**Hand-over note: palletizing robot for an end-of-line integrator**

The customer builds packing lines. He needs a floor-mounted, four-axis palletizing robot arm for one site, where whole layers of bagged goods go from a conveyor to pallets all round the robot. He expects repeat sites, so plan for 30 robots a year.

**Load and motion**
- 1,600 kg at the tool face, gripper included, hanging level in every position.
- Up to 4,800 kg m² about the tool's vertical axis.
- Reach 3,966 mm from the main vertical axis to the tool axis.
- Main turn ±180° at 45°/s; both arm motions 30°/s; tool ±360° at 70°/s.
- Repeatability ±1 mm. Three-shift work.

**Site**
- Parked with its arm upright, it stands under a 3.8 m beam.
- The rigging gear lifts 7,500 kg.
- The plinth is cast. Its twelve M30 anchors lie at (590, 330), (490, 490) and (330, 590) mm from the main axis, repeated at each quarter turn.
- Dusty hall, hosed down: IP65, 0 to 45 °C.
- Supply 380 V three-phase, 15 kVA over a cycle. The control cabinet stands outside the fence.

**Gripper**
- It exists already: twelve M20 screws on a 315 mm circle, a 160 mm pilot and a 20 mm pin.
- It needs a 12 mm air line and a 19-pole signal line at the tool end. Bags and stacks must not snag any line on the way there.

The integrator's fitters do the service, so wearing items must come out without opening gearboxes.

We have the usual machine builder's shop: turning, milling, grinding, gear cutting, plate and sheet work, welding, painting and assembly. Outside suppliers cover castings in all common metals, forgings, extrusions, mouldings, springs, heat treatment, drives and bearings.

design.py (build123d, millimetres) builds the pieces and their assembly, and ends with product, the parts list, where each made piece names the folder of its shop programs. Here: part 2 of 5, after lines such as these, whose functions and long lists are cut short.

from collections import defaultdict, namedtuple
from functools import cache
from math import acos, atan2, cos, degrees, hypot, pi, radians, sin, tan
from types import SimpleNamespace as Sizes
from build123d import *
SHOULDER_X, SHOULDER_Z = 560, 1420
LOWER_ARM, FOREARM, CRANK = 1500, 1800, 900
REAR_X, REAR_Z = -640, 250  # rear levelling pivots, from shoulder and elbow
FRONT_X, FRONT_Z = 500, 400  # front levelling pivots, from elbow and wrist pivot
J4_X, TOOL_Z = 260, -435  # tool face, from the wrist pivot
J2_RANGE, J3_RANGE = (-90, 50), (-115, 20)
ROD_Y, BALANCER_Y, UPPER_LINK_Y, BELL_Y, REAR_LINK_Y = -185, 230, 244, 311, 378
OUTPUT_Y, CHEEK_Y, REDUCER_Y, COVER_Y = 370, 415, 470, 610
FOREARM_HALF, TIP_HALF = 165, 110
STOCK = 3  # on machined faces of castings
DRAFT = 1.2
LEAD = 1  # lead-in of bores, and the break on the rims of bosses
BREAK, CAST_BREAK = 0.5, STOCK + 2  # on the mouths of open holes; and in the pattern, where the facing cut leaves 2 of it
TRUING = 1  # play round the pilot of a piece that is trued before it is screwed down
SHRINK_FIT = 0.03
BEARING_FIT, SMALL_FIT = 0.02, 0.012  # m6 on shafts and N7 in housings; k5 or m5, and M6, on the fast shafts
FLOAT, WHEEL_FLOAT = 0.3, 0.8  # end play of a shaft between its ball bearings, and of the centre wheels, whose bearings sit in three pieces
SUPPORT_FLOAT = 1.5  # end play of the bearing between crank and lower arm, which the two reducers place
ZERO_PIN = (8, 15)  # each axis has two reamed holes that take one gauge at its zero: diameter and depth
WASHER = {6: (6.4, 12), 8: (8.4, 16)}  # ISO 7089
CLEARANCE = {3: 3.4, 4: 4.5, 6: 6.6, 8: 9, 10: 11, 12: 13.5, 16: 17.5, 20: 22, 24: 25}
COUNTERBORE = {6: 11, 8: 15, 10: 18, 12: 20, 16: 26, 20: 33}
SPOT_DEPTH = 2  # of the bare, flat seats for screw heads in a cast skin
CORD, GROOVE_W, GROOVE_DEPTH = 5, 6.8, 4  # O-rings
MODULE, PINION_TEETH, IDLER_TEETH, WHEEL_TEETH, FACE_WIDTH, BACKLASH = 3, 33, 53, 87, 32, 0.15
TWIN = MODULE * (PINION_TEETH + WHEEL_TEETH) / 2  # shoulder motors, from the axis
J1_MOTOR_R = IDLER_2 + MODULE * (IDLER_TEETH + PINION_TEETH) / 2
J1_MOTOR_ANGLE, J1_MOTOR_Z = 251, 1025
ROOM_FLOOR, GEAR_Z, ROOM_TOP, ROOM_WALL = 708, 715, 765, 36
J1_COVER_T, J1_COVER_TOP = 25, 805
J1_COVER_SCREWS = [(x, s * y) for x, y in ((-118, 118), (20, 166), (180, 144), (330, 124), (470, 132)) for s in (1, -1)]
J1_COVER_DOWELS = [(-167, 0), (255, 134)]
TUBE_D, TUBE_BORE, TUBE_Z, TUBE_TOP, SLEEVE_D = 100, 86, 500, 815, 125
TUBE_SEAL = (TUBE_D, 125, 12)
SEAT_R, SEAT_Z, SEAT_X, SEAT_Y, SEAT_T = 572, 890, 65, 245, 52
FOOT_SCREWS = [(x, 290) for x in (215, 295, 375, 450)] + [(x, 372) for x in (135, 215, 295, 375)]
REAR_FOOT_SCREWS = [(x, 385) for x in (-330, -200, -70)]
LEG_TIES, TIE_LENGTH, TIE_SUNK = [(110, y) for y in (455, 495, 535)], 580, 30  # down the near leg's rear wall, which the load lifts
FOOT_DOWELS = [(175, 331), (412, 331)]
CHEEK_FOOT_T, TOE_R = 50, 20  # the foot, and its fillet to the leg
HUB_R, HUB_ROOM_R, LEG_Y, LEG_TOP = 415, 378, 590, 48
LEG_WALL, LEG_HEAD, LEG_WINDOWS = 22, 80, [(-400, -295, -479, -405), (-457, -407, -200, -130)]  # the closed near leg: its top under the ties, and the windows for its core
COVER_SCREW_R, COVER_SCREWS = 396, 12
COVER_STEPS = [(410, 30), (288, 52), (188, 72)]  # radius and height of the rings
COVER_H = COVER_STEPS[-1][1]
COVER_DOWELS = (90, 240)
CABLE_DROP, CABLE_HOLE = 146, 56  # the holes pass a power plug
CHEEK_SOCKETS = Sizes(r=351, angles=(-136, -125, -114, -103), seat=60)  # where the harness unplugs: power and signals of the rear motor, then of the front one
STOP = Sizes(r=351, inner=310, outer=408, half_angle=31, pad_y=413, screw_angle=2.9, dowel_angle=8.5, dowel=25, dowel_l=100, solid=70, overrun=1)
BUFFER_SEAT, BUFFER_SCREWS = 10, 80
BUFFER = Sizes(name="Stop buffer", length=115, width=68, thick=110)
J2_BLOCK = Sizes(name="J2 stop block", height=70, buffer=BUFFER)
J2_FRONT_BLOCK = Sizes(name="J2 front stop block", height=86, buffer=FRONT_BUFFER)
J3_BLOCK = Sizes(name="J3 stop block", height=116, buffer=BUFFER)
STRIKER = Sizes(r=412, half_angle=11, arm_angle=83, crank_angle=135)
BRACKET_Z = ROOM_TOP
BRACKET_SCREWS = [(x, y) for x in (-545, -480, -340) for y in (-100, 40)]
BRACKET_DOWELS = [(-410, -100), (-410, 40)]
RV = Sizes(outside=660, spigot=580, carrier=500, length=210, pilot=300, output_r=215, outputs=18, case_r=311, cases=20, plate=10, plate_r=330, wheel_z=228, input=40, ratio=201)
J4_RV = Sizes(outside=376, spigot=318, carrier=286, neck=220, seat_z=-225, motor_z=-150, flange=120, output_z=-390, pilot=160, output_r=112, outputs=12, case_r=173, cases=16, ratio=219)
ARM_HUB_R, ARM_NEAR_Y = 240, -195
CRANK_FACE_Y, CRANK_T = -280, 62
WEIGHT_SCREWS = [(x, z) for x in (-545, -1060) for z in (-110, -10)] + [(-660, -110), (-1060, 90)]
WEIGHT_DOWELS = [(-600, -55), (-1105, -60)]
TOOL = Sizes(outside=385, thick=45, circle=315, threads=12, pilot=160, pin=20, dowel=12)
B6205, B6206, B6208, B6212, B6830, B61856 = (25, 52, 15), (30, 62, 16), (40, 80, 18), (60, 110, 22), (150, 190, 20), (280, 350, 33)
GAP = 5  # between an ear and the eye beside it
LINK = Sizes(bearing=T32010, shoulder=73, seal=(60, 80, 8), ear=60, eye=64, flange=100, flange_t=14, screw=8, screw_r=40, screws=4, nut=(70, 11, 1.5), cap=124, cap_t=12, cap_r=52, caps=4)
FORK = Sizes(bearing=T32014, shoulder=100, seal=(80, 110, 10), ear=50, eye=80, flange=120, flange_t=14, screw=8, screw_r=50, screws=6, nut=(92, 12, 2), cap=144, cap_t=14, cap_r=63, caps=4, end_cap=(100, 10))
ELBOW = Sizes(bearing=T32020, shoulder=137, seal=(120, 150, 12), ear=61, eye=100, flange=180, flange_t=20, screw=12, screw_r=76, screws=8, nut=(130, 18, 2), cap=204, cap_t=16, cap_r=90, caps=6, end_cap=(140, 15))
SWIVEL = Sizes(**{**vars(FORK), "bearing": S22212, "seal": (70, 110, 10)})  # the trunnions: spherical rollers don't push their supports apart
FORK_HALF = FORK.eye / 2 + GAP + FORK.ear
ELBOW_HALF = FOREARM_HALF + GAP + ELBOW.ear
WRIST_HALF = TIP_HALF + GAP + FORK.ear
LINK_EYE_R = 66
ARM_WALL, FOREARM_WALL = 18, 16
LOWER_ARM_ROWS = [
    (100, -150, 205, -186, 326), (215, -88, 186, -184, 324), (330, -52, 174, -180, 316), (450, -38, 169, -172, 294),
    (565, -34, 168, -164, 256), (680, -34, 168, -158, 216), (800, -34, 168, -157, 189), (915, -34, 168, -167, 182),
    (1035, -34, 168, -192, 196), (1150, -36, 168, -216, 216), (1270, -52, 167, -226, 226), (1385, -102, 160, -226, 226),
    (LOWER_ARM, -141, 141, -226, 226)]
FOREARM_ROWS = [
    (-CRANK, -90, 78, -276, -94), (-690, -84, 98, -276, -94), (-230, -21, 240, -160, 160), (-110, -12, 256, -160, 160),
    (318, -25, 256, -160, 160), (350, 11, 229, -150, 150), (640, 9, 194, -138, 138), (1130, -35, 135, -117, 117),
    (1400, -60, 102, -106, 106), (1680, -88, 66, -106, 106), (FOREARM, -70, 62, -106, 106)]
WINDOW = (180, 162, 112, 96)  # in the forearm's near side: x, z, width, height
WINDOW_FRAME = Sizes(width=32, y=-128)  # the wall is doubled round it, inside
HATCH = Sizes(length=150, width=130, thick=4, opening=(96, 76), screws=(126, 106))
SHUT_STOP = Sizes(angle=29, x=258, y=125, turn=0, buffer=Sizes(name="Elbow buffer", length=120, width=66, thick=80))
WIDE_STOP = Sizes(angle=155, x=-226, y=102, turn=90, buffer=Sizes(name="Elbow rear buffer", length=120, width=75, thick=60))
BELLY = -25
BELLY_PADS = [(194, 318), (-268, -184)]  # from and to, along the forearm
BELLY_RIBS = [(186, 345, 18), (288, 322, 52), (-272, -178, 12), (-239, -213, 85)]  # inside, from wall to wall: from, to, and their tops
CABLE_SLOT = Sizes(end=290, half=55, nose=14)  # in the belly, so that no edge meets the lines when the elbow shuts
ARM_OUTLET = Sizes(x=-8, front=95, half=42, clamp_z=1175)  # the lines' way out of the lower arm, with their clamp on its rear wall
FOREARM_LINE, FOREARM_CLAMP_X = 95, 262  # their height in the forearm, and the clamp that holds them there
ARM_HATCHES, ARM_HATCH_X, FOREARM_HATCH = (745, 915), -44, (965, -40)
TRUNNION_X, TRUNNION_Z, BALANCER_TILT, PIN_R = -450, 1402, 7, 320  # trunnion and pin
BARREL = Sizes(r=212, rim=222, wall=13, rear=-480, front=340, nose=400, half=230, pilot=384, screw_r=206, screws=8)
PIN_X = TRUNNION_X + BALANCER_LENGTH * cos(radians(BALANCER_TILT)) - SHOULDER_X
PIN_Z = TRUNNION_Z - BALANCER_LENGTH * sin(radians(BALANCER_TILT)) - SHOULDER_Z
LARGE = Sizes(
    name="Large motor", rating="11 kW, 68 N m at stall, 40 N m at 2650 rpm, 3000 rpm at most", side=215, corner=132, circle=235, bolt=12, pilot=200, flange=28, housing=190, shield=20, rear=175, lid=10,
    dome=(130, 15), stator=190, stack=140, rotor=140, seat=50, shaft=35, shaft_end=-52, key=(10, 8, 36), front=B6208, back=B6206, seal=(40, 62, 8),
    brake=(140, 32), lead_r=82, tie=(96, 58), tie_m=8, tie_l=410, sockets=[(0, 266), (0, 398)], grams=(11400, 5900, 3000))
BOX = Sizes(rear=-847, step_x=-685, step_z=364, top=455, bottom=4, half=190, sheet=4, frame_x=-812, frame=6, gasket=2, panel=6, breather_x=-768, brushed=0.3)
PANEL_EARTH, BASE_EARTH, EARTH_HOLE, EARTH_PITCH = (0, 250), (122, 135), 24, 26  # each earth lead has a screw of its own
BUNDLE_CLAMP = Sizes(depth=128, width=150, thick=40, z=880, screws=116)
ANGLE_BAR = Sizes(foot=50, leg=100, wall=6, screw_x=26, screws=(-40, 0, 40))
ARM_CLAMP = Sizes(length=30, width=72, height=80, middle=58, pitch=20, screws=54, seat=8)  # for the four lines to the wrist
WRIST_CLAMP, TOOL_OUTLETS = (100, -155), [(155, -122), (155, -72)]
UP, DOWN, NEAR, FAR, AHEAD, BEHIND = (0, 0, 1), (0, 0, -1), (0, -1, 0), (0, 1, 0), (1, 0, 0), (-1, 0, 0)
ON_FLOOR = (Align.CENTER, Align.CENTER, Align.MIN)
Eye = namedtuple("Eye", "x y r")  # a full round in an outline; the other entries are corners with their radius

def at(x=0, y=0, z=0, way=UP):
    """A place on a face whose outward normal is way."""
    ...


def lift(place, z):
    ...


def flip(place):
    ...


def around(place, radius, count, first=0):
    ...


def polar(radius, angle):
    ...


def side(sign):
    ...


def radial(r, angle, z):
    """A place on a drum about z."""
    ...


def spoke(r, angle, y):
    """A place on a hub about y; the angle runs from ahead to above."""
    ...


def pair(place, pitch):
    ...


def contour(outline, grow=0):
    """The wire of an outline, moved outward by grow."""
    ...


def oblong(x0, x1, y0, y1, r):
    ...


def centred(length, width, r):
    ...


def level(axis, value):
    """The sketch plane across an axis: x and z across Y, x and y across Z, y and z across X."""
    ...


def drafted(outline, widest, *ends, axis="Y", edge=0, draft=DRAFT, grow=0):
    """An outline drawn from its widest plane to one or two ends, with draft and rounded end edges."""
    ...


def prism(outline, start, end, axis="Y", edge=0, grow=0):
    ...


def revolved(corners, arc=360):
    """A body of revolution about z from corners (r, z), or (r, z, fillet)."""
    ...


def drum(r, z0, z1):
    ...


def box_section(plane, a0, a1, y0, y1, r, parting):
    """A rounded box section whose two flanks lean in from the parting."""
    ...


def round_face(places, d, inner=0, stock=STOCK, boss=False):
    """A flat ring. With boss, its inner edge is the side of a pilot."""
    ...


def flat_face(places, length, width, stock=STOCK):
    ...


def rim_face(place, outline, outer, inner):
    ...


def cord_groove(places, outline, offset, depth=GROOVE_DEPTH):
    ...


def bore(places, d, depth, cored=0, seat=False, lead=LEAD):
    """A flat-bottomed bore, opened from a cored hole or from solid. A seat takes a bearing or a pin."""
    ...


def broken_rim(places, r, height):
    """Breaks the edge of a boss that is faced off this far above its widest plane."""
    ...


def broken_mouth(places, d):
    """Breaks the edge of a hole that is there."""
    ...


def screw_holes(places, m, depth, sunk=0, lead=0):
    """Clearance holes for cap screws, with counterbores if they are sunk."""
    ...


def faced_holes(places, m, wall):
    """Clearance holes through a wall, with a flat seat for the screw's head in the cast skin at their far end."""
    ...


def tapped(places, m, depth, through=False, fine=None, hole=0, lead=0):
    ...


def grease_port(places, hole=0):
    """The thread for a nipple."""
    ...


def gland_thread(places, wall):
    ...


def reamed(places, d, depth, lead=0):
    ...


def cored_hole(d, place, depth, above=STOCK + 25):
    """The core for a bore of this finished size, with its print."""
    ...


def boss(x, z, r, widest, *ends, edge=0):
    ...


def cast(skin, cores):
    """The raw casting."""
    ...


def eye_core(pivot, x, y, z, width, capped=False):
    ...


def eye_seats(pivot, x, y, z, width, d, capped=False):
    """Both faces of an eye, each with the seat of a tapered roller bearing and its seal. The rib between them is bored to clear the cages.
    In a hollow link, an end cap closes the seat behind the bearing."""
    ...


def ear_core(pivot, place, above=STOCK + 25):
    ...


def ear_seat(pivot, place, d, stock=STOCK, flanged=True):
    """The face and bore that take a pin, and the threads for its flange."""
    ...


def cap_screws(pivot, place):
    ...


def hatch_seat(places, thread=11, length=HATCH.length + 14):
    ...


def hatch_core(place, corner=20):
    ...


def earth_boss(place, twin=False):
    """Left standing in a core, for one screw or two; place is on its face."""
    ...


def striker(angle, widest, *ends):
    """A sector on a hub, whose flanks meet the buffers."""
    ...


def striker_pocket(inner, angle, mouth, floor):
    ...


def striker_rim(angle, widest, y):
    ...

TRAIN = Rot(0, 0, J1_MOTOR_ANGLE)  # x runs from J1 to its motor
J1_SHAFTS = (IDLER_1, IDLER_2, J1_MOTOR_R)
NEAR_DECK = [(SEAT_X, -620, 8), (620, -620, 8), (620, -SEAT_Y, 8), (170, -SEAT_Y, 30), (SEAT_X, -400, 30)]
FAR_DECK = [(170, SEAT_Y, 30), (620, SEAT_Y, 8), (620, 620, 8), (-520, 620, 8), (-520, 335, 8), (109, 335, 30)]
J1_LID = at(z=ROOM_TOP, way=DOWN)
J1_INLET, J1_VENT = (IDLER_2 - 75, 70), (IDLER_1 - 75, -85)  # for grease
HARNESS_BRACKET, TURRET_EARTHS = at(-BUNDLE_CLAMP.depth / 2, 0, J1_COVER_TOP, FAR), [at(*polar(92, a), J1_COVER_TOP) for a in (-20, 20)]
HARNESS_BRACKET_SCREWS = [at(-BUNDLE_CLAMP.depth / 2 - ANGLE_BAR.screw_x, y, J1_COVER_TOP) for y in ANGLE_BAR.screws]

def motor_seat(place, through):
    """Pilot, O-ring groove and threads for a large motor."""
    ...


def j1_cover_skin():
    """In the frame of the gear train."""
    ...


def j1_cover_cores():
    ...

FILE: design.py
@cache
def make_j1_gear_cover():
    top = ROOM_TOP + J1_COVER_T
    with BuildPart() as cover:
        cast(j1_cover_skin(), j1_cover_cores())
        flat_face(J1_LID * Pos(530, 0), 200, 330)
        flat_face(J1_LID * Pos(125, 0), 640, 380)
        bore(J1_LID, B6830[1], B6830[2] + FLOAT, cored=TUBE_D + 6, seat=True)
        bore(lift(J1_LID, -B6830[2] - FLOAT), B6830[1] - 12, 2, cored=TUBE_D + 6, lead=0)
        idlers = [J1_LID * Pos(x, 0) for x in J1_SHAFTS[:2]]
        bore(idlers, B6206[1], B6206[2] + FLOAT, seat=True)
        bore([lift(p, -B6206[2] - FLOAT) for p in idlers], B6206[1] - 10, 2, lead=0)
        reamed([at(x, y, ROOM_TOP, DOWN) for x, y in J1_COVER_DOWELS], 10, J1_COVER_T + 1)
        round_face(at(z=J1_COVER_TOP), 230, TUBE_D)
        bore(at(z=J1_COVER_TOP), *TUBE_SEAL[1:], cored=TUBE_D + 6)
        screw_holes([at(x, y, top) for x, y in J1_COVER_SCREWS], 10, J1_COVER_T)
        grease_port(at(*J1_INLET, top), J1_COVER_T + 1)
        tapped(at(*J1_VENT, top), 12, J1_COVER_T, through=True)
        tapped([TRAIN.inverse() * p for p in HARNESS_BRACKET_SCREWS + TURRET_EARTHS], 6, 11.5)
        motor_seat(at(J1_MOTOR_R, 0, J1_MOTOR_Z), 124)
    return cover.part


@cache
def make_harness_bracket():
    """A length of angle bar that holds the clamp over the cable tube."""
    a = ANGLE_BAR
    with BuildPart() as bracket:
        with BuildSketch():
            Polygon((0, 0), (a.foot, 0), (a.foot, a.wall), (a.wall, a.wall), (a.wall, a.leg), (0, a.leg), align=None)
        extrude(amount=BUNDLE_CLAMP.width / 2, both=True)
        screw_holes([at(a.screw_x, a.wall, z, FAR) for z in a.screws], 6, a.wall)
        screw_holes(pair(at(a.wall, BUNDLE_CLAMP.z - J1_COVER_TOP, 0, AHEAD), BUNDLE_CLAMP.screws), 8, a.wall)
    return bracket.part


# ================================================================ cheeks: origin on the shoulder axis, s is -1 for the near one
FOOT_Z = SEAT_Z - SHOULDER_Z
LEG_X = SEAT_X - SHOULDER_X
TRUNNION = (TRUNNION_X - SHOULDER_X, TRUNNION_Z - SHOULDER_Z)
TRUNNION_HALF = BARREL.half + GAP + FORK.ear
TRUNNION_BOSS_R = 90
FAR_TRUNNION = at(TRUNNION[0], BALANCER_Y + TRUNNION_HALF, TRUNNION[1], FAR)
LUG = at(REAR_X, REAR_LINK_Y + LINK.eye / 2 + GAP + LINK.ear, REAR_Z, FAR)
LEG_TIE_PLACES = [at(x - SHOULDER_X, -y, LEG_TOP) for x, y in LEG_TIES]
STOP_WALL = REDUCER_Y + STOCK - STOP.pad_y


def leg_outline(top=LEG_TOP):
    return [(LEG_X, FOOT_Z - 80, 45), (-20, FOOT_Z - 80, 45), (230, -300, 60), (200, top, 45), (LEG_X, top, 45)]


def flare(inset, low):
    """The turntable's drum, widening above the seat, from the height low up."""
    r, raw, top = SEAT_R - inset, FOOT_Z - 2 * STOCK, FOOT_Z + 640
    return Pos(-SHOULDER_X, 0) * (revolved([(0, raw), (r, raw), (r, FOOT_Z + 12, 30), (r + 800, top), (0, top)]) & drum(r + 810, low, top + 1))


def hub_rim(angle, y):
    return spoke(HUB_R - (abs(y) - CHEEK_Y) * tan(radians(DRAFT)), angle, y)


def striker_angle(s):
    return STRIKER.arm_angle if s > 0 else STRIKER.crank_angle


def stop_pads(s):
    """The places of a cheek's two stop blocks, with x outward, and for each the flank that carries the buffer, and the block."""
    beyond, pads = STOP.overrun + STRIKER.half_angle + STOP.half_angle, []
    for end, way, block in zip(J2_RANGE if s > 0 else J3_RANGE, (-1, 1), (J2_FRONT_BLOCK, J2_BLOCK) if s > 0 else (J3_BLOCK, J3_BLOCK)):
        x, z = polar(STOP.r, striker_angle(s) + end + way * beyond)
        pads.append((Location(Plane((x, s * STOP.pad_y, z), (x, 0, z), side(-s))), -s * way, block))
    return pads


def stop_holes(place, angle):
    return [place * Pos(-STOP.r, 0) * Pos(*polar(STOP.r, s * angle)) for s in (-1, 1)]


def cheek_sockets(s):
    """Their seats on the inner face; the plugs point outward."""
    spots = [polar(CHEEK_SOCKETS.r, angle) for angle in CHEEK_SOCKETS.angles]
    return [Location(Plane((x, s * (CHEEK_Y + SPOT_DEPTH), z), (-s * z, 0, s * x), side(-s))) for x, z in spots]


def cover_dowels(place):
    return [place * Pos(*polar(COVER_SCREW_R, angle)) for angle in COVER_DOWELS]


def stop_outline():
    """Each flank lies one buffer behind a plane through the shoulder's axis."""
    inner, outer = ((r - STOP.r, r * tan(radians(STOP.half_angle)) - BUFFER.thick / cos(radians(STOP.half_angle))) for r in (STOP.inner, STOP.outer))
    return [(inner[0], -inner[1], 6), (outer[0], -outer[1], 6), (*outer, 6), (*inner, 6)]


def buffer_seat(block, flank):
    return Pos(-STOP.r, 0) * Rot(0, 0, flank * STOP.half_angle) * at(STOP.r, -flank * BUFFER.thick, block.height - block.buffer.width / 2, side(flank))


def buffer_screws(place):
    return pair(place * Rot(0, 0, 90), BUFFER_SCREWS)


def stop_block_skin(height):
    """z = 0 is its foot."""
    (x0, y0, _), (x1, y1, _) = stop_outline()[:1:-1]
    lean = (x1 - x0) * tan(radians(DRAFT))
    with BuildPart() as skin:
        add(Solid.make_loft([level("X", x0) * contour(oblong(-y0, y0, -STOCK, height - lean, 4)), level("X", x1) * contour(oblong(-y1, y1, -STOCK - lean, height, 4))]))
        if height > STOP.solid:
            add(drafted(oblong(-25, 25, 62, height + 30, 15), x0 - 1, x1 + 1, axis="X"), mode=Mode.SUBTRACT)
    return skin.solid()


def stop_block(size):
    with BuildPart() as block:
        cast(stop_block_skin(size.height), [])
        flat_face(at(8, way=DOWN), 124, 260, 2 * STOCK)
        tapped([flip(p) for p in stop_holes(at(), STOP.screw_angle)], 20, 46)
        dowel_holes = [flip(p) for p in stop_holes(at(), STOP.dowel_angle)]
        reamed(dowel_holes, STOP.dowel - SHRINK_FIT, STOP.dowel_l - STOP_WALL + 2)  # undersize, so that the dowels stay in the block
        tapped([p for flank in (-1, 1) for p in buffer_screws(buffer_seat(size, flank))], 8, 12)
    return block.part


@cache
def make_j2_stop_block():
    return stop_block(J2_BLOCK)


@cache
def make_j2_front_stop_block():
    return stop_block(J2_FRONT_BLOCK)


@cache
def make_j3_stop_block():
    return stop_block(J3_BLOCK)


def cheek_skin(s):
    inner, raw, top = s * CHEEK_Y, FOOT_Z - STOCK, FOOT_Z + CHEEK_FOOT_T
    deck = FAR_DECK if s > 0 else NEAR_DECK
    with BuildPart() as skin:
        add(boss(0, 0, HUB_R, inner, s * (COVER_Y + STOCK)))
        add(drafted(leg_outline(), inner, s * LEG_Y, edge=28) & flare(0, raw))
        flange = Pos(-SHOULDER_X, 0) * (prism(deck, raw, top + 2 * TOE_R, "Z", grow=-4) & drum(SEAT_R - 4, raw - 1, 0))
        add(flange & prism(oblong(-1100, 100, raw - 5, top, 0), s * 200, s * (500 if s > 0 else 450)))
        toe = [(300, raw), (CHEEK_Y + 10, raw), (CHEEK_Y + 10, top + TOE_R + 4), (CHEEK_Y, top + TOE_R + 4), (CHEEK_Y, top, TOE_R), (300, top)]
        add(flange & prism([(s * y, z, *r, 0)[:3] for y, z, *r in toe[::s]], LEG_X + 6, 0, "X"))
        add(drafted([(-383, 100, 10), (-290, 200, 10), (-290, 243, 10), (-394, 243, 10)], inner, s * (CHEEK_Y + 62), edge=5))
        add(drafted([Eye(380, -128, 72), Eye(447, -126, 52)], inner, s * (CHEEK_Y + 62), edge=8))
        for pad, *_ in stop_pads(s):
            add(pad * drafted(stop_outline(), STOP.pad_y - CHEEK_Y - 1, STOCK, axis="Z", draft=10) & boss(0, 0, HUB_R - 1, s * (CHEEK_Y + 5), s * (CHEEK_Y - 10)))
        if s > 0:
            web = [(-960, FOOT_Z + 20, 10), (LEG_X + 40, FOOT_Z + 20, 10), (LEG_X + 40, 92, 12), (-568, 92, 12), Eye(REAR_X, REAR_Z, 56), (-715, 135, 60),
                   Eye(*TRUNNION, 84), (-1095, -400, 60)]
            y = BALANCER_Y + TRUNNION_HALF
            add(drafted(web, y - 38, y - 8, edge=6))
            neck = [(LEG_X - 30, -260, 20), (LEG_X + 34, -260, 10), (LEG_X + 34, 86, 12), (-572, 86, 12), Eye(REAR_X, REAR_Z, 51), (-710, 133, 60), (-710, -10, 100)]
            add(drafted(neck, y - 63, y - 2, edge=5))  # carries the rear link's lug into the leg
            add(boss(*TRUNNION, TRUNNION_BOSS_R, y - SWIVEL.ear, y + STOCK))
            add(boss(REAR_X, REAR_Z, 68, inner, y, edge=4))
    return skin.solid()


def cheek_cores(s):
    """The reducer's room, and the room in the leg. The near leg has no web behind it, and is a closed box."""
    room = drafted([Eye(0, 0, HUB_ROOM_R - STOCK - 3)], s * (REDUCER_Y + STOCK), s * (COVER_Y + 35), draft=0)
    room = room.fuse(cored_hole(RV.spigot, at(0, s * REDUCER_Y, 0, side(s)), REDUCER_Y - CHEEK_Y + 30))
    outline, inner = (leg_outline(), CHEEK_Y - 30) if s > 0 else (leg_outline(LEG_TOP - LEG_HEAD + 24), CHEEK_Y + LEG_WALL)
    pocket = prism(outline, s * inner, s * (LEG_Y - LEG_WALL), edge=12, grow=-24) & flare(34, FOOT_Z + CHEEK_FOOT_T + 1)
    pocket = max(pocket.cut(boss(0, 0, HUB_R + 1, s * (CHEEK_Y - 40), s * COVER_Y)).solids(), key=lambda p: p.volume)
    if s > 0:
        return [room.solid(), pocket, ear_core(SWIVEL, FAR_TRUNNION), ear_core(LINK, LUG, 70)]
    return [room.solid(), pocket.fuse(*[prism(oblong(*window, 22), s * (CHEEK_Y - 30), s * (inner + 14)) for window in LEG_WINDOWS]).solid()]


def cheek(s):
    outer, seat, foot = at(0, s * COVER_Y, 0, side(s)), at(0, s * REDUCER_Y, 0, side(s)), at(-SHOULDER_X, 0, FOOT_Z, DOWN)
    with BuildPart() as part:
        cast(cheek_skin(s), cheek_cores(s))
        round_face(outer, 2 * HUB_R + 10, 2 * HUB_ROOM_R - 20)
        bore(outer, 2 * HUB_ROOM_R, 8, cored=2 * HUB_ROOM_R - 12)
        tapped(around(outer, COVER_SCREW_R, COVER_SCREWS, 15), 12, 24)
        reamed(cover_dowels(outer), 12, 16)
        round_face(seat, RV.outside + 10, RV.spigot - 14)
        bore(seat, RV.spigot, REDUCER_Y - CHEEK_Y + 1, cored=RV.spigot - 2 * STOCK, seat=True)
        tapped(around(seat, RV.case_r, RV.cases, 9), 16, 36)
        pads = [pad for pad, *_ in stop_pads(s)]
        flat_face([pad * Pos(8, 0) for pad in pads], 130, 260)
        faced_holes([p for pad in pads for p in stop_holes(pad, STOP.screw_angle)], 20, STOP_WALL)
        reamed([p for pad in pads for p in stop_holes(pad, STOP.dowel_angle)], STOP.dowel, STOP_WALL + 1)
        round_face(cheek_sockets(s), CHEEK_SOCKETS.seat, stock=SPOT_DEPTH)
        gland_thread(cheek_sockets(s), REDUCER_Y + STOCK - CHEEK_Y - SPOT_DEPTH)
        reamed(hub_rim(striker_angle(s), s * (CHEEK_Y + 15)), *ZERO_PIN)
        tapped(hub_rim(105, s * (REDUCER_Y + 30)), 16, 24)  # for an eye bolt
        flat_face(foot * Pos(290 if s < 0 else 30, -s * 408), 500 if s < 0 else 1020, 350)
        screws = FOOT_SCREWS + (REAR_FOOT_SCREWS if s > 0 else [])
        faced_holes([foot * Pos(x, -s * y) for x, y in screws], 20, CHEEK_FOOT_T)
        reamed([foot * Pos(x, -s * y) for x, y in FOOT_DOWELS], 20, CHEEK_FOOT_T + 1)
        if s > 0:
            ear_seat(SWIVEL, FAR_TRUNNION, 190)
            broken_rim(FAR_TRUNNION, TRUNNION_BOSS_R, SWIVEL.ear)
            ear_seat(LINK, LUG, LINK.flange + 4, 42)
            broken_mouth(at(REAR_X, FAR_TRUNNION.position.Y, REAR_Z, FAR), LINK.flange + 4)
        else:
            screw_holes([foot * Pos(x, y) for x, y in LEG_TIES], 20, LEG_HEAD)
            screw_holes(LEG_TIE_PLACES, 20, LEG_HEAD + 15, TIE_SUNK)
            broken_mouth([lift(p, -3) for p in LEG_TIE_PLACES], COUNTERBORE[20])
    return part.part


@cache
def make_near_cheek():
    return cheek(-1)


@cache
def make_far_cheek():
    return cheek(1)


# The shoulder cover has z outward from its seat on the cheek.
SHOULDER_ROOM = [Eye(-TWIN, 0, 68), Eye(0, 0, 145), Eye(TWIN, 0, 68), Eye(0, 0, 145)]
PLATE_TOP = OUTPUT_Y + RV.length + RV.plate - COVER_Y
COVER_INLET, COVER_DRAIN = (0, 128), (0, -128)  # for grease
COVER_BEARING_Z = OUTPUT_Y + RV.wheel_z + FACE_WIDTH + 6 - COVER_Y


def shoulder_cover_skin():
    (r0, h0), (r1, h1), (r2, h2) = COVER_STEPS
    with BuildPart() as skin:
        add(revolved([(0, -6 - STOCK), (HUB_ROOM_R + STOCK, -6 - STOCK), (HUB_ROOM_R + STOCK + 1, -STOCK), (r0 + 1, -STOCK), (r0, h0, 2),
                      (r1 + 12, h0, 14), (r1 - 10, h1, 22), (r2 + 12, h1, 12), (r2 - 8, h2, 20), (0, h2)]))
        with Locations((-TWIN, 0), (TWIN, 0)):
            add(drafted(centred(LARGE.side + 6, LARGE.side + 6, 18), h0 - 4, COVER_H + STOCK, axis="Z", edge=9))
        add(drafted(SHOULDER_ROOM, -5, PLATE_TOP - STOCK + 0.4, axis="Z", grow=21))
    return skin.solid()


def shoulder_cover_cores():
    """The gear room, and the dry room round it that the cables pass through."""
    (_, h0), (r1, h1), _ = COVER_STEPS
    dry = revolved([(0, -50), (HUB_ROOM_R - 12, -50), (HUB_ROOM_R - 13, h0 - 14, 6), (r1 + 4, h0 - 14, 10), (r1 - 17, h1 - 15, 12), (0, h1 - 15)])
    dry = dry.cut(prism(SHOULDER_ROOM, -60, 60, "Z", grow=20))
    room = prism(SHOULDER_ROOM, -45, h1 - 15, "Z", edge=5).cut(drafted([Eye(0, 0, 72)], h1, COVER_BEARING_Z, axis="Z", draft=5))
    room = room.fuse(*[cored_hole(124 + 2 * STOCK, at(x, 0, COVER_H), 50) for x in (-TWIN, TWIN)])
    return [dry.solid(), room.solid()]


@cache
def make_shoulder_cover():
    h0, h1 = COVER_STEPS[0][1], COVER_STEPS[1][1]
    with BuildPart() as cover:
        cast(shoulder_cover_skin(), shoulder_cover_cores())
        round_face(at(z=-6, way=DOWN), 2 * HUB_ROOM_R + 20, 2 * HUB_ROOM_R - 36)
        round_face(at(way=DOWN), 2 * COVER_STEPS[0][0] + 12, 2 * HUB_ROOM_R - TRUING, 6 + STOCK, boss=True)
        wall = at(z=PLATE_TOP + 0.4, way=DOWN)
        rim_face(wall, SHOULDER_ROOM, 24, -3)
        cord_groove(wall, SHOULDER_ROOM, 10, GROOVE_DEPTH - 0.4)
        hub = at(z=COVER_BEARING_Z, way=DOWN)
        bore(hub, B6212[1], B6212[2] + WHEEL_FLOAT, seat=True)
        bore(lift(hub, -B6212[2] - WHEEL_FLOAT), B6212[1] - 16, 3, lead=0)
        for x in (-TWIN, TWIN):
            motor_seat(at(x, 0, COVER_H), 124)
        screw_holes(around(at(z=h0), COVER_SCREW_R, COVER_SCREWS, 15), 12, h0, sunk=11, lead=BREAK)
        reamed(cover_dowels(at(z=h0)), 12, h0 + 1, BREAK)
        bore([at(x, -CABLE_DROP, h1) for x in (-TWIN, TWIN)], CABLE_HOLE, 17)
        grease_port(at(*COVER_INLET, COVER_H), COVER_H - h1 + 16)
        tapped(at(*COVER_DRAIN, COVER_H), 12, COVER_H - h1 + 15, through=True)
    return cover.part


@cache
def make_gear_plate():
    """Closes a shoulder reducer."""
    with BuildPart() as plate:
        with BuildSketch():
            Circle(RV.plate_r)
            Circle(B6212[1] / 2 + 5, mode=Mode.SUBTRACT)
            with PolarLocations(RV.case_r, RV.cases, 9):
                Circle(CLEARANCE[16] / 2, mode=Mode.SUBTRACT)
        extrude(amount=RV.plate)
    return plate.part


# The balancer bracket has its origin on the trunnion.
BRACKET_FOOT = BRACKET_Z - TRUNNION_Z
BRACKET_FOOT_T = 50
BRACKET_Y = -TRUNNION_HALF + FORK.ear / 2
NEAR_TRUNNION = at(0, -TRUNNION_HALF, 0, NEAR)


def balancer_bracket_skin():
    top = BRACKET_FOOT + BRACKET_FOOT_T
    column = [(-140, top - 20, 10), (-100, top - 20, 10), (-100, -192, 30), (40, -120, 60), Eye(0, 0, 84), (-307, -40, 80), (-307, -385, 40)]
    with BuildPart() as skin:
        add(drafted(column, BRACKET_Y, BRACKET_Y - 22, BRACKET_Y + 22, edge=7))
        add(drafted([(-120, top - 10, 5), (135, top - 10, 5), (135, top + 90, 40), (-40, -245, 40), (-120, -235, 5)], BRACKET_Y, BRACKET_Y - 20, BRACKET_Y + 20, edge=5))
        add(boss(0, 0, 88, BRACKET_Y, BRACKET_Y - FORK.ear / 2 - STOCK, BRACKET_Y + FORK.ear / 2))
        add(prism(oblong(-125, 140, BRACKET_Y - 100, BRACKET_Y + 100, 16), BRACKET_FOOT - STOCK, top, "Z"))
    return skin.solid()


def balancer_bracket_cores():
    return [ear_core(SWIVEL, NEAR_TRUNNION)]


@cache
def make_balancer_bracket():
    def on_foot(points):
        return [at(x - TRUNNION_X, y - BALANCER_Y, BRACKET_FOOT, DOWN) for x, y in points]

    with BuildPart() as bracket:
        cast(balancer_bracket_skin(), balancer_bracket_cores())
        ear_seat(SWIVEL, NEAR_TRUNNION, 186)
        flat_face(at(8, BRACKET_Y, BRACKET_FOOT, DOWN), 290, 220)
        faced_holes(on_foot(BRACKET_SCREWS), 20, BRACKET_FOOT_T)
        reamed(on_foot(BRACKET_DOWELS), 20, BRACKET_FOOT_T + 1)
    return bracket.part


# ================================================================ lower arm
ARM_PARTING = 10
PIN_EAR = at(PIN_X, BALANCER_Y + FORK_HALF, PIN_Z, FAR)
ELBOW_EARS = [at(0, s * ELBOW_HALF, LOWER_ARM, side(s)) for s in (-1, 1)]
ARM_HATCH_PLACES = [at(ARM_HATCH_X, ARM_PARTING, z, BEHIND) * Rot(0, 0, 90) for z in ARM_HATCHES]
FORK_TOE, FORK_CEILING = (260, 956), [(-200, 1296), (260, 956)]  # where the floor between the elbow's ears runs out, and the room's ceiling under it
ARM_EARTH = at(138, ARM_PARTING, ARM_HATCHES[1], BEHIND)
ARM_CLAMP_SEAT = at(ARM_OUTLET.x, 0, ARM_OUTLET.clamp_z, AHEAD) * Rot(0, 0, 90)
ARM_STRIKER_Y = 270  # where it grows out of the arm
ELBOW_BOSS_R, ARM_PAD = 100, 200  # round the elbow's pins, and under each hatch


def arm_sections(rows, wall=0):
    return [box_section(Plane((0, 0, z), (0, 1, 0), (0, 0, -1)), x0 + wall, x1 - wall, y0 + wall, y1 - wall, 34 - wall, ARM_PARTING) for z, x0, x1, y0, y1 in rows]


def elbow_seat(stop, x, y=0):
    """A place on the gable between the elbow's ears, one buffer under the forearm when that stands at this stop."""
    return Pos(0, 0, LOWER_ARM) * Rot(0, 90 - stop.angle, 0) * at(x, y, BELLY - stop.buffer.thick)


ELBOW_BUFFERS = [(stop.buffer, elbow_seat(stop, stop.x, s * stop.y) * Rot(0, 0, stop.turn)) for stop in (SHUT_STOP, WIDE_STOP) for s in (-1, 1)]


def output_seat(place):
    """Face, pilot and threads for a shoulder reducer's output."""
    round_face(place, 2 * ARM_HUB_R + 14, RV.pilot - 14)
    bore(place, RV.pilot, 12, cored=RV.pilot - 2 * STOCK)
    tapped(around(place, RV.output_r, RV.outputs, 10), 20, 41)


def lower_arm_skin():
    _, _, head_r, y0, y1 = LOWER_ARM_ROWS[-1]
    with BuildPart() as skin:
        add(Solid.make_loft(arm_sections(LOWER_ARM_ROWS)))
        add(drafted([Eye(0, LOWER_ARM, head_r + 4)], ARM_PARTING, y0 - 2, y1 + 2, edge=26))
        add(boss(0, LOWER_ARM, ELBOW_BOSS_R, ARM_PARTING, -ELBOW_HALF - STOCK, ELBOW_HALF + STOCK))
        add(boss(0, 0, ARM_HUB_R + 6, ARM_PARTING, ARM_NEAR_Y - STOCK, OUTPUT_Y + STOCK))
        ear = [Eye(PIN_X, PIN_Z, 76), Eye(PIN_X * 0.4, PIN_Z * 0.4, 135)]
        add(drafted(ear, BALANCER_Y + FORK.eye / 2 + GAP, BALANCER_Y + FORK_HALF - 2, edge=5))
        add(boss(PIN_X, PIN_Z, 66, BALANCER_Y + FORK_HALF - 10, BALANCER_Y + FORK_HALF + STOCK))
        add(striker(STRIKER.arm_angle, ARM_STRIKER_Y, STOP.pad_y - 3).cut(boss(0, 0, RV.spigot / 2 + 6, STOP.pad_y, OUTPUT_Y - 4)))
        add(striker_pocket(STOP.inner + 14, STRIKER.arm_angle, STOP.pad_y, 322), mode=Mode.SUBTRACT)
        pad = oblong(ARM_HATCH_X - STOCK - 1, 0, ARM_HATCHES[0] - ARM_PAD / 2, ARM_HATCHES[1] + ARM_PAD / 2, 12)
        add(drafted(pad, ARM_PARTING, ARM_PARTING - 68, ARM_PARTING + 68, edge=9, draft=0.8))
    return skin.solid()

def lower_arm_cores():
    """The room in hub and arm, and the slot for the forearm."""
    (xa, za), (xb, zb) = FORK_CEILING
    half = FOREARM_HALF + GAP
    r, near, far = ARM_HUB_R - 22, ARM_NEAR_Y + 48, OUTPUT_Y - 55
    with BuildPart() as room:
        add(Solid.make_loft(arm_sections(LOWER_ARM_ROWS[:11], ARM_WALL)))
        add(prism([(xa, za, 0), (xb, zb, 0), (xb, 1700, 0), (xa, 1700, 0)], -300, 300), mode=Mode.SUBTRACT)
        hub = revolved([(0, ARM_NEAR_Y - 30), (B61856[1] / 2 - 10, ARM_NEAR_Y - 30), (B61856[1] / 2 - 10, near), (r, near, 15), (r, far, 15),
                        (RV.pilot / 2 - STOCK, far), (RV.pilot / 2 - STOCK, OUTPUT_Y + 30), (0, OUTPUT_Y + 30)])
        add(Rot(-90, 0, 0) * hub)
        add(prism([(0, 60, 0), (*polar(330, 192), 0), (-200, -300, 0), (200, -300, 0), (*polar(330, 12), 0)], ARM_PARTING - 35, ARM_PARTING + 35))
        add(prism(oblong(ARM_OUTLET.x, ARM_OUTLET.front, -ARM_OUTLET.half, ARM_OUTLET.half, 6), 1000, 1320, "Z"))
        add(earth_boss(ARM_EARTH, twin=True), mode=Mode.SUBTRACT)
        for place in ARM_HATCH_PLACES:
            add(hatch_core(place))
    opening = radians(WIDE_STOP.angle - SHUT_STOP.angle)
    apex = (WIDE_STOP.buffer.thick - BELLY - (SHUT_STOP.buffer.thick - BELLY) * cos(opening)) / sin(opening)
    rear, ridge, knee = ((p.position.X, p.position.Z) for p in (elbow_seat(WIDE_STOP, -300), elbow_seat(SHUT_STOP, apex), elbow_seat(SHUT_STOP, 330)))
    slot = prism([(xa, rear[1], 0), (*rear, 0), (*ridge, 2), (*knee, 20), (*FORK_TOE, 0), (xb, 1700, 0), (xa, 1700, 0)], -half, half)
    return [room.solid(), slot] + [ear_core(ELBOW, place) for place in ELBOW_EARS] + [ear_core(FORK, PIN_EAR)]


@cache
def make_lower_arm():
    near = at(0, ARM_NEAR_Y, 0, NEAR)
    with BuildPart() as arm:
        cast(lower_arm_skin(), lower_arm_cores())
        output_seat(at(0, OUTPUT_Y, 0, FAR))
        round_face(near, 2 * ARM_HUB_R + 14, B61856[1] - 30)
        bore(near, B61856[1], B61856[2] + SUPPORT_FLOAT, cored=B61856[1] - 20, seat=True)
        for place in ELBOW_EARS:
            ear_seat(ELBOW, place, 2 * ELBOW_BOSS_R)
            broken_rim(place, ELBOW_BOSS_R, abs(place.position.Y - ARM_PARTING))
        ear_seat(FORK, PIN_EAR, 134)
        hatch_seat(ARM_HATCH_PLACES, length=ARM_PAD + 10)
        tapped([p for _, place in ELBOW_BUFFERS for p in buffer_screws(place)], 8, 12)
        tapped(pair(ARM_EARTH, EARTH_PITCH) + pair(ARM_CLAMP_SEAT, ARM_CLAMP.screws), 6, 11)
        reamed(striker_rim(STRIKER.arm_angle, ARM_STRIKER_Y, STOP.pad_y - 23), *ZERO_PIN)
        tapped([at(0, s * (ELBOW_HALF - 42), LOWER_ARM + 142) for s in (-1, 1)], 16, 26)  # for eye bolts
    return arm.part


@cache
def make_hatch():
    with BuildPart() as hatch:
        with BuildSketch():
            RectangleRounded(HATCH.length, HATCH.width, 12)
            with GridLocations(*HATCH.screws, 2, 2):
                Circle(CLEARANCE[6] / 2, mode=Mode.SUBTRACT)
        extrude(amount=HATCH.thick)
        tapped(pair(at(z=HATCH.thick), ARM_CLAMP.screws), 6, HATCH.thick, through=True)
    return hatch.part


@cache
def make_hatch_gasket():
    """Under the turntable's hatch."""
    with BuildPart() as gasket:
        with BuildSketch():
            RectangleRounded(HATCH.length, HATCH.width, 12)
            RectangleRounded(*HATCH.opening, 10, mode=Mode.SUBTRACT)
            with GridLocations(*HATCH.screws, 2, 2):
                Circle(WASHER[6][1] / 2 + 1, mode=Mode.SUBTRACT)
        extrude(amount=BOX.gasket)
    return gasket.part


# ================================================================ crank and counterweight
CRANK_EARS = [at(-CRANK, ROD_Y + s * FORK_HALF, 0, side(s)) for s in (-1, 1)]
CRANK_PARTING = CRANK_FACE_Y + CRANK_T / 2
CRANK_BACK = CRANK_FACE_Y + CRANK_T


def crank_skin():
    arm = [(-1135, -148, 30), (-330, -148, 100), (-110, -200, 20), (-110, 200, 20), (-420, 52, 25), (-464, 92, 10), (-640, 92, 60), (-860, 135, 60), (-1135, 135, 30)]
    fork = [(-985, -146, 40), (-520, -146, 20), (-520, -20, 40), (-640, 62, 60), Eye(-CRANK, 0, 92)]
    with BuildPart() as skin:
        add(drafted(arm, CRANK_PARTING, CRANK_FACE_Y - STOCK, CRANK_BACK))
        add(boss(0, 0, ARM_HUB_R + 2, CRANK_PARTING, -OUTPUT_Y - STOCK, CRANK_BACK + 2))
        add(boss(0, 0, B61856[0] / 2 + 12, CRANK_BACK - 5, ARM_NEAR_Y + STOCK))
        add(boss(0, 0, B61856[0] / 2 + STOCK + 1, ARM_NEAR_Y, ARM_NEAR_Y + B61856[2] + STOCK))
        add(drafted(fork, CRANK_PARTING + 5, ROD_Y + FORK_HALF - 2, edge=8))
        add(boss(-CRANK, 0, 66, ROD_Y + FORK_HALF - 10, ROD_Y + FORK_HALF + STOCK))
        add(striker(STRIKER.crank_angle, CRANK_PARTING, 2 - OUTPUT_Y, CRANK_PARTING + 12))
        add(striker_pocket(ARM_HUB_R + 20, STRIKER.crank_angle, -OUTPUT_Y, CRANK_PARTING - 15), mode=Mode.SUBTRACT)
    return skin.solid()


def crank_cores():
    """The hub's room, and the slot for the rod."""
    r, near, far = ARM_HUB_R - 24, -OUTPUT_Y + 55, CRANK_BACK - 26
    hub = revolved([(0, -OUTPUT_Y - 30), (RV.pilot / 2 - STOCK, -OUTPUT_Y - 30), (RV.pilot / 2 - STOCK, near), (r, near, 15), (r, far, 15), (115, far, 10), (115, ARM_NEAR_Y + 65), (0, ARM_NEAR_Y + 65)])
    half = FORK.eye / 2 + GAP
    slot = prism([(-1160, -104, 0), (-800, -104, 80), (-560, -10, 60), (-560, 200, 0), (-1160, 200, 0)], ROD_Y - half, ROD_Y + half)
    lighten = prism([(-760, -180, 0), (-560, -180, 0), (-560, -52, 20), (-760, -130, 0)], ROD_Y - half + 14, ROD_Y + half)
    return [Rot(-90, 0, 0) * hub, slot, lighten] + [ear_core(FORK, place) for place in CRANK_EARS]


@cache
def make_crank():
    with BuildPart() as crank:
        cast(crank_skin(), crank_cores())
        output_seat(at(0, -OUTPUT_Y, 0, NEAR))
        round_face(at(0, ARM_NEAR_Y + B61856[2], 0, FAR), B61856[0] + 20, 220)
        round_face(at(0, ARM_NEAR_Y, 0, FAR), B61856[0] + 44, B61856[0] + BEARING_FIT, B61856[2], boss=True)
        flat_face(at(-820, CRANK_FACE_Y, -8, NEAR), 660, 310)
        ear_seat(FORK, CRANK_EARS[0], 134)
        ear_seat(FORK, CRANK_EARS[1], 134, flanged=False)
        tapped([at(x, CRANK_FACE_Y, z, NEAR) for x, z in WEIGHT_SCREWS], 20, 34)
        reamed([at(x, CRANK_FACE_Y, z, NEAR) for x, z in WEIGHT_DOWELS], 20, 22)
        reamed(striker_rim(STRIKER.crank_angle, CRANK_PARTING, 20 - OUTPUT_Y), *ZERO_PIN)
    return crank.part


WEIGHT_END, WEIGHT_TOP, WEIGHT_BOTTOM, WEIGHT_ARM_T, WEIGHT_Y = -1853, 287, -188, 50, -715
WEIGHT_SLOTS = [(-131, -85, -1400), (-25, 21, -1400), (81, 127, -1420), (165, 200, -1470), (185, 231, -1525)]  # bottom, top, front; cored out of the block


def counterweight_skin():
    raw, face = CRANK_FACE_Y + STOCK, CRANK_FACE_Y - WEIGHT_ARM_T
    arm = [(-1450, -151, 10), (-500, -151, 14), (-500, 28, 14), (-690, 112, 200), (-880, 157, 200), (-1450, 157, 10)]
    block = [(WEIGHT_END, WEIGHT_BOTTOM, 26), (-1345, WEIGHT_BOTTOM, 26), (-1345, 150, 26), (-1580, WEIGHT_TOP, 40), (WEIGHT_END, WEIGHT_TOP, 26)]
    with BuildPart() as skin:
        add(drafted(block, raw - 6, WEIGHT_Y, edge=12))
        add(prism([(-1570, WEIGHT_Y - 5, 0), (-1300, WEIGHT_Y - 5, 0), (-1300, face + 5, 0), (-1352, face + 5, 0)], -300, 400, "Z"), mode=Mode.SUBTRACT)
        add(drafted(arm, raw - 6, face, edge=8))
        add(drafted(oblong(-1135, -504, -146, 20, 12), raw - 7, raw))
        add(drafted(oblong(-1135, -800, -146, 125, 12), raw - 7, raw, grow=-1))
        for z in (50, 195):
            add(drafted(oblong(-1805, -1655, z - 16, z + 16, 12), WEIGHT_Y - 1, WEIGHT_Y + 9, draft=20), mode=Mode.SUBTRACT)
    return skin.solid()


def counterweight_cores():
    y0, y1 = CRANK_FACE_Y + 30, WEIGHT_Y + 48
    slots = []
    for low, high, front in WEIGHT_SLOTS:
        corners = [(WEIGHT_END + 52, y1, 12), (min(-1605, front - 5), y1, 12), (front, y1 + max(front + 1605, 10) * 1.77, 12), (front, y0, 0), (WEIGHT_END + 48, y0, 0)]
        slots.append(prism(corners, low, high, "Z"))
    return slots[0].fuse(*slots[1:]).solids() + [cored_hole(FORK.flange + 14, at(-CRANK, CRANK_FACE_Y, 0, FAR), WEIGHT_ARM_T + 25)]


@cache
def make_counterweight():
    face = CRANK_FACE_Y - WEIGHT_ARM_T
    with BuildPart() as weight:
        cast(counterweight_skin(), counterweight_cores())
        flat_face(at(-820, CRANK_FACE_Y, -8, FAR), 660, 310)
        screw_holes([at(x, face, z, NEAR) for x, z in WEIGHT_SCREWS], 20, WEIGHT_ARM_T, sunk=21, lead=LEAD)
        reamed([at(x, face, z, NEAR) for x, z in WEIGHT_DOWELS], 20, WEIGHT_ARM_T + 1, LEAD)
        tapped([at(-1720, -520, WEIGHT_TOP - 4), at(-1000, (CRANK_FACE_Y + face) / 2, 157)], 16, 28, lead=2 * LEAD)  # for eye bolts
    return weight.part


# ================================================================ rod, links and bell crank: y = 0 is the middle plane of each
ROD_BACK, ROD_HALF = -126, 34
ROD_POCKETS, ROD_RIBS, ROD_RIB = (190, LOWER_ARM - 255), range(345, 1100, 370), 34


def drive_rod_skin():
    top = LOWER_ARM
    outline = [Eye(0, 0, 78), (0, 170, 200), (0, top - 245, 250), Eye(0, top, 78), (ROD_BACK, top - 235, 300), (ROD_BACK, 130, 200)]
    with BuildPart() as skin:
        add(drafted(outline, 0, -ROD_HALF, ROD_HALF, edge=8))
        for z in (0, top):
            add(boss(0, z, 82, 0, -FORK.eye / 2 - STOCK, FORK.eye / 2 + STOCK))
        ends = sorted([*ROD_POCKETS, *(z + s * ROD_RIB / 2 for z in ROD_RIBS for s in (-1, 1))])
        for z0, z1 in zip(ends[::2], ends[1::2]):
            for s in (-1, 1):
                add(drafted(oblong(ROD_BACK + 26, -26, z0, z1, 30), s * (ROD_HALF + 1), s * 12, edge=8, draft=8), mode=Mode.SUBTRACT)
    return skin.solid()


def drive_rod_cores():
    return [eye_core(FORK, 0, 0, z, FORK.eye) for z in (0, LOWER_ARM)]


@cache
def make_drive_rod():
    with BuildPart() as rod:
        cast(drive_rod_skin(), drive_rod_cores())
        for z in (0, LOWER_ARM):
            eye_seats(FORK, 0, 0, z, FORK.eye, 176)
    return rod.part


LINK_HALF = 25
REAR_LINK_EYES = [(0, 0, -1), (0, LOWER_ARM, 1)]  # x, z, and the side of the cap
UPPER_LINK_EYES = [(0, 0, -1), (FOREARM, 0, 1)]


def link_skin(outline, eyes):
    with BuildPart() as skin:
        add(drafted(outline, 0, -LINK_HALF, LINK_HALF, edge=9))
        for x, z, _ in eyes:
            add(boss(x, z, LINK_EYE_R, 0, -LINK.eye / 2 - STOCK, LINK.eye / 2 + STOCK))
    return skin.solid()


def link_cores(eyes):
    return [eye_core(LINK, x, 0, z, LINK.eye) for x, z, _ in eyes]


def link(skin, eyes):
    with BuildPart() as part:
        cast(skin, link_cores(eyes))
        for x, z, s in eyes:
            eye_seats(LINK, x, 0, z, LINK.eye, 2 * LINK_EYE_R + 10)
            broken_rim([at(x, face * LINK.eye / 2, z, side(face)) for face in (-1, 1)], LINK_EYE_R, LINK.eye / 2)
            tapped(cap_screws(LINK, at(x, s * LINK.eye / 2, z, side(s))), 6, 13)
    return part.part


def rear_link_skin():
    top = LOWER_ARM
    return link_skin([Eye(0, 0, 62), (-76, 245, 120), (-76, top - 235, 120), Eye(0, top, 62), (-177, top - 205, 200), (-177, 225, 200)], REAR_LINK_EYES)


@cache
def make_rear_link():
    return link(rear_link_skin(), REAR_LINK_EYES)


def upper_link_skin():
    outline = [Eye(0, 0, 63), (215, -44, 500), (FOREARM - 215, -44, 500), Eye(FOREARM, 0, 63), (FOREARM - 215, 44, 500), (215, 44, 500)]
    return link_skin(outline, UPPER_LINK_EYES)


@cache
def make_upper_link():
    return link(upper_link_skin(), UPPER_LINK_EYES)


BELL_HUB_R, BELL_EAR_R = 110, 63
BELL_EARS = [at(REAR_X, -LINK.ear / 2, REAR_Z, NEAR), at(FRONT_X, LINK.ear / 2, FRONT_Z, FAR)]


def bell_crank_skin():
    outline = [Eye(0, 0, 104), (440, 292, 150), Eye(FRONT_X, FRONT_Z, 54), (400, 407, 200), (-540, 283, 150), Eye(REAR_X, REAR_Z, 54), (-560, 180, 150)]
    with BuildPart() as skin:
        add(drafted(outline, 0, -22, 22, edge=7))
        add(boss(0, 0, BELL_HUB_R, 0, -ELBOW.eye / 2 - STOCK, ELBOW.eye / 2 + STOCK))
        for x, z, ends in ((REAR_X, REAR_Z, (-STOCK, 0)), (FRONT_X, FRONT_Z, (0, STOCK))):
            add(boss(x, z, BELL_EAR_R, 0, -LINK.ear / 2 + ends[0], LINK.ear / 2 + ends[1]))
        for s in (-1, 1):  # pockets
            add(drafted([(-135, 20, 25), (-80, 135, 25), (80, 135, 25), (140, 75, 25), (290, 225, 20), (-230, 225, 25), (-400, 150, 18)], s * 23, s * 9, edge=6, draft=10), mode=Mode.SUBTRACT)
    return skin.solid()


def bell_crank_cores():
    return [eye_core(ELBOW, 0, 0, 0, ELBOW.eye)] + [ear_core(LINK, place) for place in BELL_EARS]


@cache
def make_bell_crank():
    with BuildPart() as bell:
        cast(bell_crank_skin(), bell_crank_cores())
        eye_seats(ELBOW, 0, 0, 0, ELBOW.eye, 230)
        tapped(cap_screws(ELBOW, at(0, ELBOW.eye / 2, 0, FAR)), 6, 13)
        for place in BELL_EARS:
            ear_seat(LINK, place, 136)
        broken_rim([at(0, s * ELBOW.eye / 2, 0, side(s)) for s in (-1, 1)], BELL_HUB_R, ELBOW.eye / 2)
        broken_rim(BELL_EARS, BELL_EAR_R, LINK.ear / 2)
    return bell.part


# ================================================================ forearm
TAIL_EARS = [at(-CRANK, ROD_Y + s * FORK_HALF, 0, side(s)) for s in (-1, 1)]
TAIL_BOSS_R, TIP_BOSS_R = 68, 78
FOREARM_HATCH_PLACE = at(FOREARM_HATCH[0], 0, FOREARM_HATCH[1], DOWN)
FOREARM_EARTH, FOREARM_EYE = at(FOREARM_HATCH[0], 0, 126, DOWN), at(250, 0, FOREARM_ROWS[4][2])
FOREARM_CLAMP_SEAT = at(FOREARM_CLAMP_X, 0, FOREARM_LINE + ARM_CLAMP.middle, DOWN)


def forearm_sections(rows, wall=0):
    return [box_section(Plane.YZ.offset(x), z0 + wall, z1 - wall, y0 + wall, y1 - wall, 26 - wall, (y0 + y1) / 2) for x, z0, z1, y0, y1 in rows]


def forearm_skin():
    x, z = FOREARM_HATCH
    with BuildPart() as skin:
        add(Solid.make_loft(forearm_sections(FOREARM_ROWS), ruled=True))
        add(boss(-CRANK, 0, 96, ROD_Y, ROD_Y - FORK_HALF + 2, ROD_Y + FORK_HALF - 2, edge=8))
        add(boss(-CRANK, 0, TAIL_BOSS_R, ROD_Y, ROD_Y - FORK_HALF - STOCK, ROD_Y + FORK_HALF + STOCK))
        add(boss(0, 0, 120, 0, -FOREARM_HALF - STOCK, FOREARM_HALF + STOCK))
        add(boss(FOREARM, 0, TIP_BOSS_R, 0, -TIP_HALF - STOCK, TIP_HALF + STOCK))
        add(drafted(oblong(x - 80, x + 80, z - STOCK - 1, 20, 12), 0, -70, 70, edge=5, draft=0.8))
        add(drafted(oblong(1590, 1660, 40, 88, 10), 0, -45, 45, edge=5))
        for x0, x1 in BELLY_PADS:
            add(drafted(oblong(x0, x1, BELLY - 2.5, 20, 8), 0, GAP + 1 - FOREARM_HALF, FOREARM_HALF - GAP - 1, edge=2))
    return skin.solid()


def forearm_cores():
    """The room from tail to tip with its openings, and the slot for the rod but for the window."""
    x, z, width, height = WINDOW
    half = FORK.eye / 2 + GAP
    with BuildPart() as room:
        add(Solid.make_loft(forearm_sections([(-655, -79, 108, -267, -75), *FOREARM_ROWS[2:-1], (FOREARM - 1, -69, 61, -106, 106)], FOREARM_WALL), ruled=True))
        for s in (-1, 1):
            add(prism([Eye(0, 0, 112)], s * 108, s * 200), mode=Mode.SUBTRACT)
            add(prism([Eye(FOREARM, 0, 76)], s * 56, s * 200), mode=Mode.SUBTRACT)
        for x0, x1, top in BELLY_RIBS:
            add(prism(oblong(x0, x1, -80, top, 10), -200, 200), mode=Mode.SUBTRACT)
        add(FOREARM_CLAMP_SEAT * drafted(centred(ARM_CLAMP.length + 14, ARM_CLAMP.width + 22, 12), -95, 0, axis="Z", draft=3), mode=Mode.SUBTRACT)
        add(prism(oblong(-135, 135, -160, 60, 30), -96, 96))
        end, under = CABLE_SLOT.end, BELLY - 3
        add(prism([(100, -160, 0), (end + 40, -160, 0), (end + 40, under, 0), (end, under, CABLE_SLOT.nose), (end, 70, 0), (100, 70, 0)], -CABLE_SLOT.half, CABLE_SLOT.half, edge=10))
        for s in (-1, 1):
            add(prism([Eye(0, 0, 88)], s * 96, s * 110), mode=Mode.SUBTRACT)
        add(prism(oblong(FOREARM - 45, FOREARM + 110, -110, 110, 20), -56, 56))
        add([earth_boss(FOREARM_EARTH), FOREARM_EYE * drafted([Eye(0, 0, 32)], -5, -42, axis="Z", draft=10, edge=4)], mode=Mode.SUBTRACT)
        window = oblong(x - width / 2, x + width / 2, z - height / 2, z + height / 2, 10)
        add(prism(window, -200, WINDOW_FRAME.y, edge=5, grow=WINDOW_FRAME.width), mode=Mode.SUBTRACT)
        add(prism(window, -200, -120))
        add(hatch_core(FOREARM_HATCH_PLACE))
        add(prism(oblong(ROD_Y - 30, ROD_Y + 30, -15, 55, 20), -720, -620, "X"))
    slot = prism(oblong(-CRANK - 130, -690, ROD_Y - half, ROD_Y + half, 20), -130, 130, "Z")
    return [room.solid(), slot, eye_core(ELBOW, 0, 0, 0, 2 * FOREARM_HALF, True), eye_core(FORK, FOREARM, 0, 0, 2 * TIP_HALF, True)] + [ear_core(FORK, place) for place in TAIL_EARS]


@cache
def make_forearm():
    with BuildPart() as arm:
        cast(forearm_skin(), forearm_cores())
        eye_seats(ELBOW, 0, 0, 0, 2 * FOREARM_HALF, 246, capped=True)
        eye_seats(FORK, FOREARM, 0, 0, 2 * TIP_HALF, 164, capped=True)
        ear_seat(FORK, TAIL_EARS[0], 140)
        ear_seat(FORK, TAIL_EARS[1], 140, flanged=False)
        broken_rim(TAIL_EARS, TAIL_BOSS_R, FORK_HALF)
        broken_rim([at(FOREARM, s * TIP_HALF, 0, side(s)) for s in (-1, 1)], TIP_BOSS_R, TIP_HALF)
        hatch_seat([FOREARM_HATCH_PLACE])
        tapped([FOREARM_EARTH, *pair(FOREARM_CLAMP_SEAT, ARM_CLAMP.screws)], 6, 11)
        tapped(FOREARM_EYE, 16, 24, lead=LEAD)
    return arm.part


# ================================================================ wrist
WRIST_EARS = [at(0, s * WRIST_HALF, 0, side(s)) for s in (-1, 1)]
HORN = at(FRONT_X, UPPER_LINK_Y - LINK.eye / 2 - GAP - LINK.ear, FRONT_Z, NEAR)
WRIST_RING_R, WRIST_RING_T, WRIST_BOSS_R = 191, 58, 68
WRIST_BOSS_Y, HORN_Y = TIP_HALF + GAP + 5, TIP_HALF + GAP - 2  # where the bosses of ears and horn begin
WRIST_CLAMP_SEAT = at(WRIST_CLAMP[0], 0, WRIST_CLAMP[1])
WRIST_OUTLETS = [at(x, WRIST_HALF - 4, z, FAR) for x, z in TOOL_OUTLETS]


def wrist_housing_skin():
    inner, outer, raw = TIP_HALF + GAP, WRIST_HALF - 4, J4_RV.seat_z - STOCK
    heel = [(-45, -112, 100), (5, -178, 100), (58, raw + 0.5, 14)]
    near = [Eye(0, 0, 78), *heel, (200, raw + 0.5, 14), (176, -140, 40), (176, 134, 20), (75, 62, 100)]
    far = [Eye(0, 0, 78), *heel, (385, raw + 0.5, 14), (448, -150, 40), (452, -50, 100), (506, 62, 100), (510, 230, 150), Eye(FRONT_X, FRONT_Z, 58), (345, 288, 200), (75, 62, 100)]
    with BuildPart() as skin:
        add(Pos(J4_X, 0) * revolved([(0, raw), (WRIST_RING_R - CAST_BREAK, raw), (WRIST_RING_R, raw + CAST_BREAK), (WRIST_RING_R, raw + WRIST_RING_T, 10), (0, raw + WRIST_RING_T + 4)]))
        add(drafted(near, -inner, -outer, edge=8))
        add(drafted(far, inner, outer, edge=8))
        for s in (-1, 1):
            add(boss(0, 0, WRIST_BOSS_R, s * WRIST_BOSS_Y, s * (WRIST_HALF + STOCK)))
        add(boss(FRONT_X, FRONT_Z, WRIST_BOSS_R, HORN_Y, HORN.position.Y + LINK.ear, edge=4))
        add(prism([(14, -180, 6), (62, raw + 6, 6), (150, raw + 6, 6), (150, -190, 6), (70, -190, 20), (32, -158, 6)], -inner - 10, inner + 10))
        add(WRIST_CLAMP_SEAT * drafted(centred(ARM_CLAMP.length + 20, ARM_CLAMP.width + 20, 10), -36, 0, axis="Z", edge=4))
        rib = prism([(418, -190, 5), (446, -190, 5), (449, -50, 100), (503, 62, 100), (507, 336, 5), (479, 336, 5), (475, 68, 70), (421, -44, 130)], inner + 10, -30, edge=4)
        add(rib & prism([(-30, -200, 0), (inner + 20, -200, 0), (inner + 20, 350, 0), (inner - 12, 350, 0), (-30, -120, 60)], 400, 560, "X"))
    return skin.solid()


def wrist_housing_cores():
    return [cored_hole(J4_RV.neck, at(J4_X, 0, J4_RV.seat_z, DOWN), WRIST_RING_T + 10), ear_core(LINK, HORN, 70)] + [ear_core(FORK, place) for place in WRIST_EARS]


@cache
def make_wrist_housing():
    seat = at(J4_X, 0, J4_RV.seat_z, DOWN)
    with BuildPart() as wrist:
        cast(wrist_housing_skin(), wrist_housing_cores())
        round_face(seat, 530, J4_RV.neck - 14)
        bore(seat, J4_RV.neck, WRIST_RING_T + 2, cored=J4_RV.neck - 2 * STOCK)
        tapped(around(seat, J4_RV.case_r, J4_RV.cases, 11.25), 12, 24)
        for place in WRIST_EARS:
            ear_seat(FORK, place, 140)
        broken_rim(WRIST_EARS, WRIST_BOSS_R, WRIST_HALF - WRIST_BOSS_Y)
        ear_seat(LINK, HORN, LINK.flange + 4, 36)
        broken_mouth(at(FRONT_X, HORN_Y, FRONT_Z, NEAR), LINK.flange + 4)
        tapped(pair(WRIST_CLAMP_SEAT, ARM_CLAMP.screws), 6, 11)
        gland_thread(WRIST_OUTLETS, FORK.ear - 4)
        reamed(Pos(J4_X, 0) * radial(WRIST_RING_R, 90, J4_RV.seat_z + 20), *ZERO_PIN)
    return wrist.part


@cache
def make_tool_flange():
    """z = 0 is the tool face; z points at the wrist."""
    face, back = at(way=DOWN), at(z=TOOL.thick)
    with BuildPart() as flange:
        Cylinder(TOOL.outside / 2, TOOL.thick, align=ON_FLOOR)
        Cylinder(50, TOOL.thick, align=ON_FLOOR, mode=Mode.SUBTRACT)
        chamfer(flange.edges().filter_by(GeomType.CIRCLE).group_by(SortBy.RADIUS)[-1], LEAD)
        bore(back, J4_RV.pilot, 8, cored=100)
        bore(face, TOOL.pilot, 10, cored=100)
        broken_mouth(lift(face, -10), 100)
        screw_holes(around(face, J4_RV.output_r, J4_RV.outputs, 15), 16, TOOL.thick, sunk=17, lead=LEAD)
        tapped(around(face, TOOL.circle / 2, TOOL.threads, 15), 20, TOOL.thick, through=True, lead=BREAK)
        reamed(back * Pos(J4_RV.output_r, 0), TOOL.dowel, 16)  # the pilot centres the flange; the dowel only clocks it, and has play in the reducer
        reamed(face * Pos(TOOL.circle / 2, 0), TOOL.pin, 25, BREAK)
        reamed(radial(TOOL.outside / 2, 90, TOOL.thick / 2), *ZERO_PIN)
    return flange.part
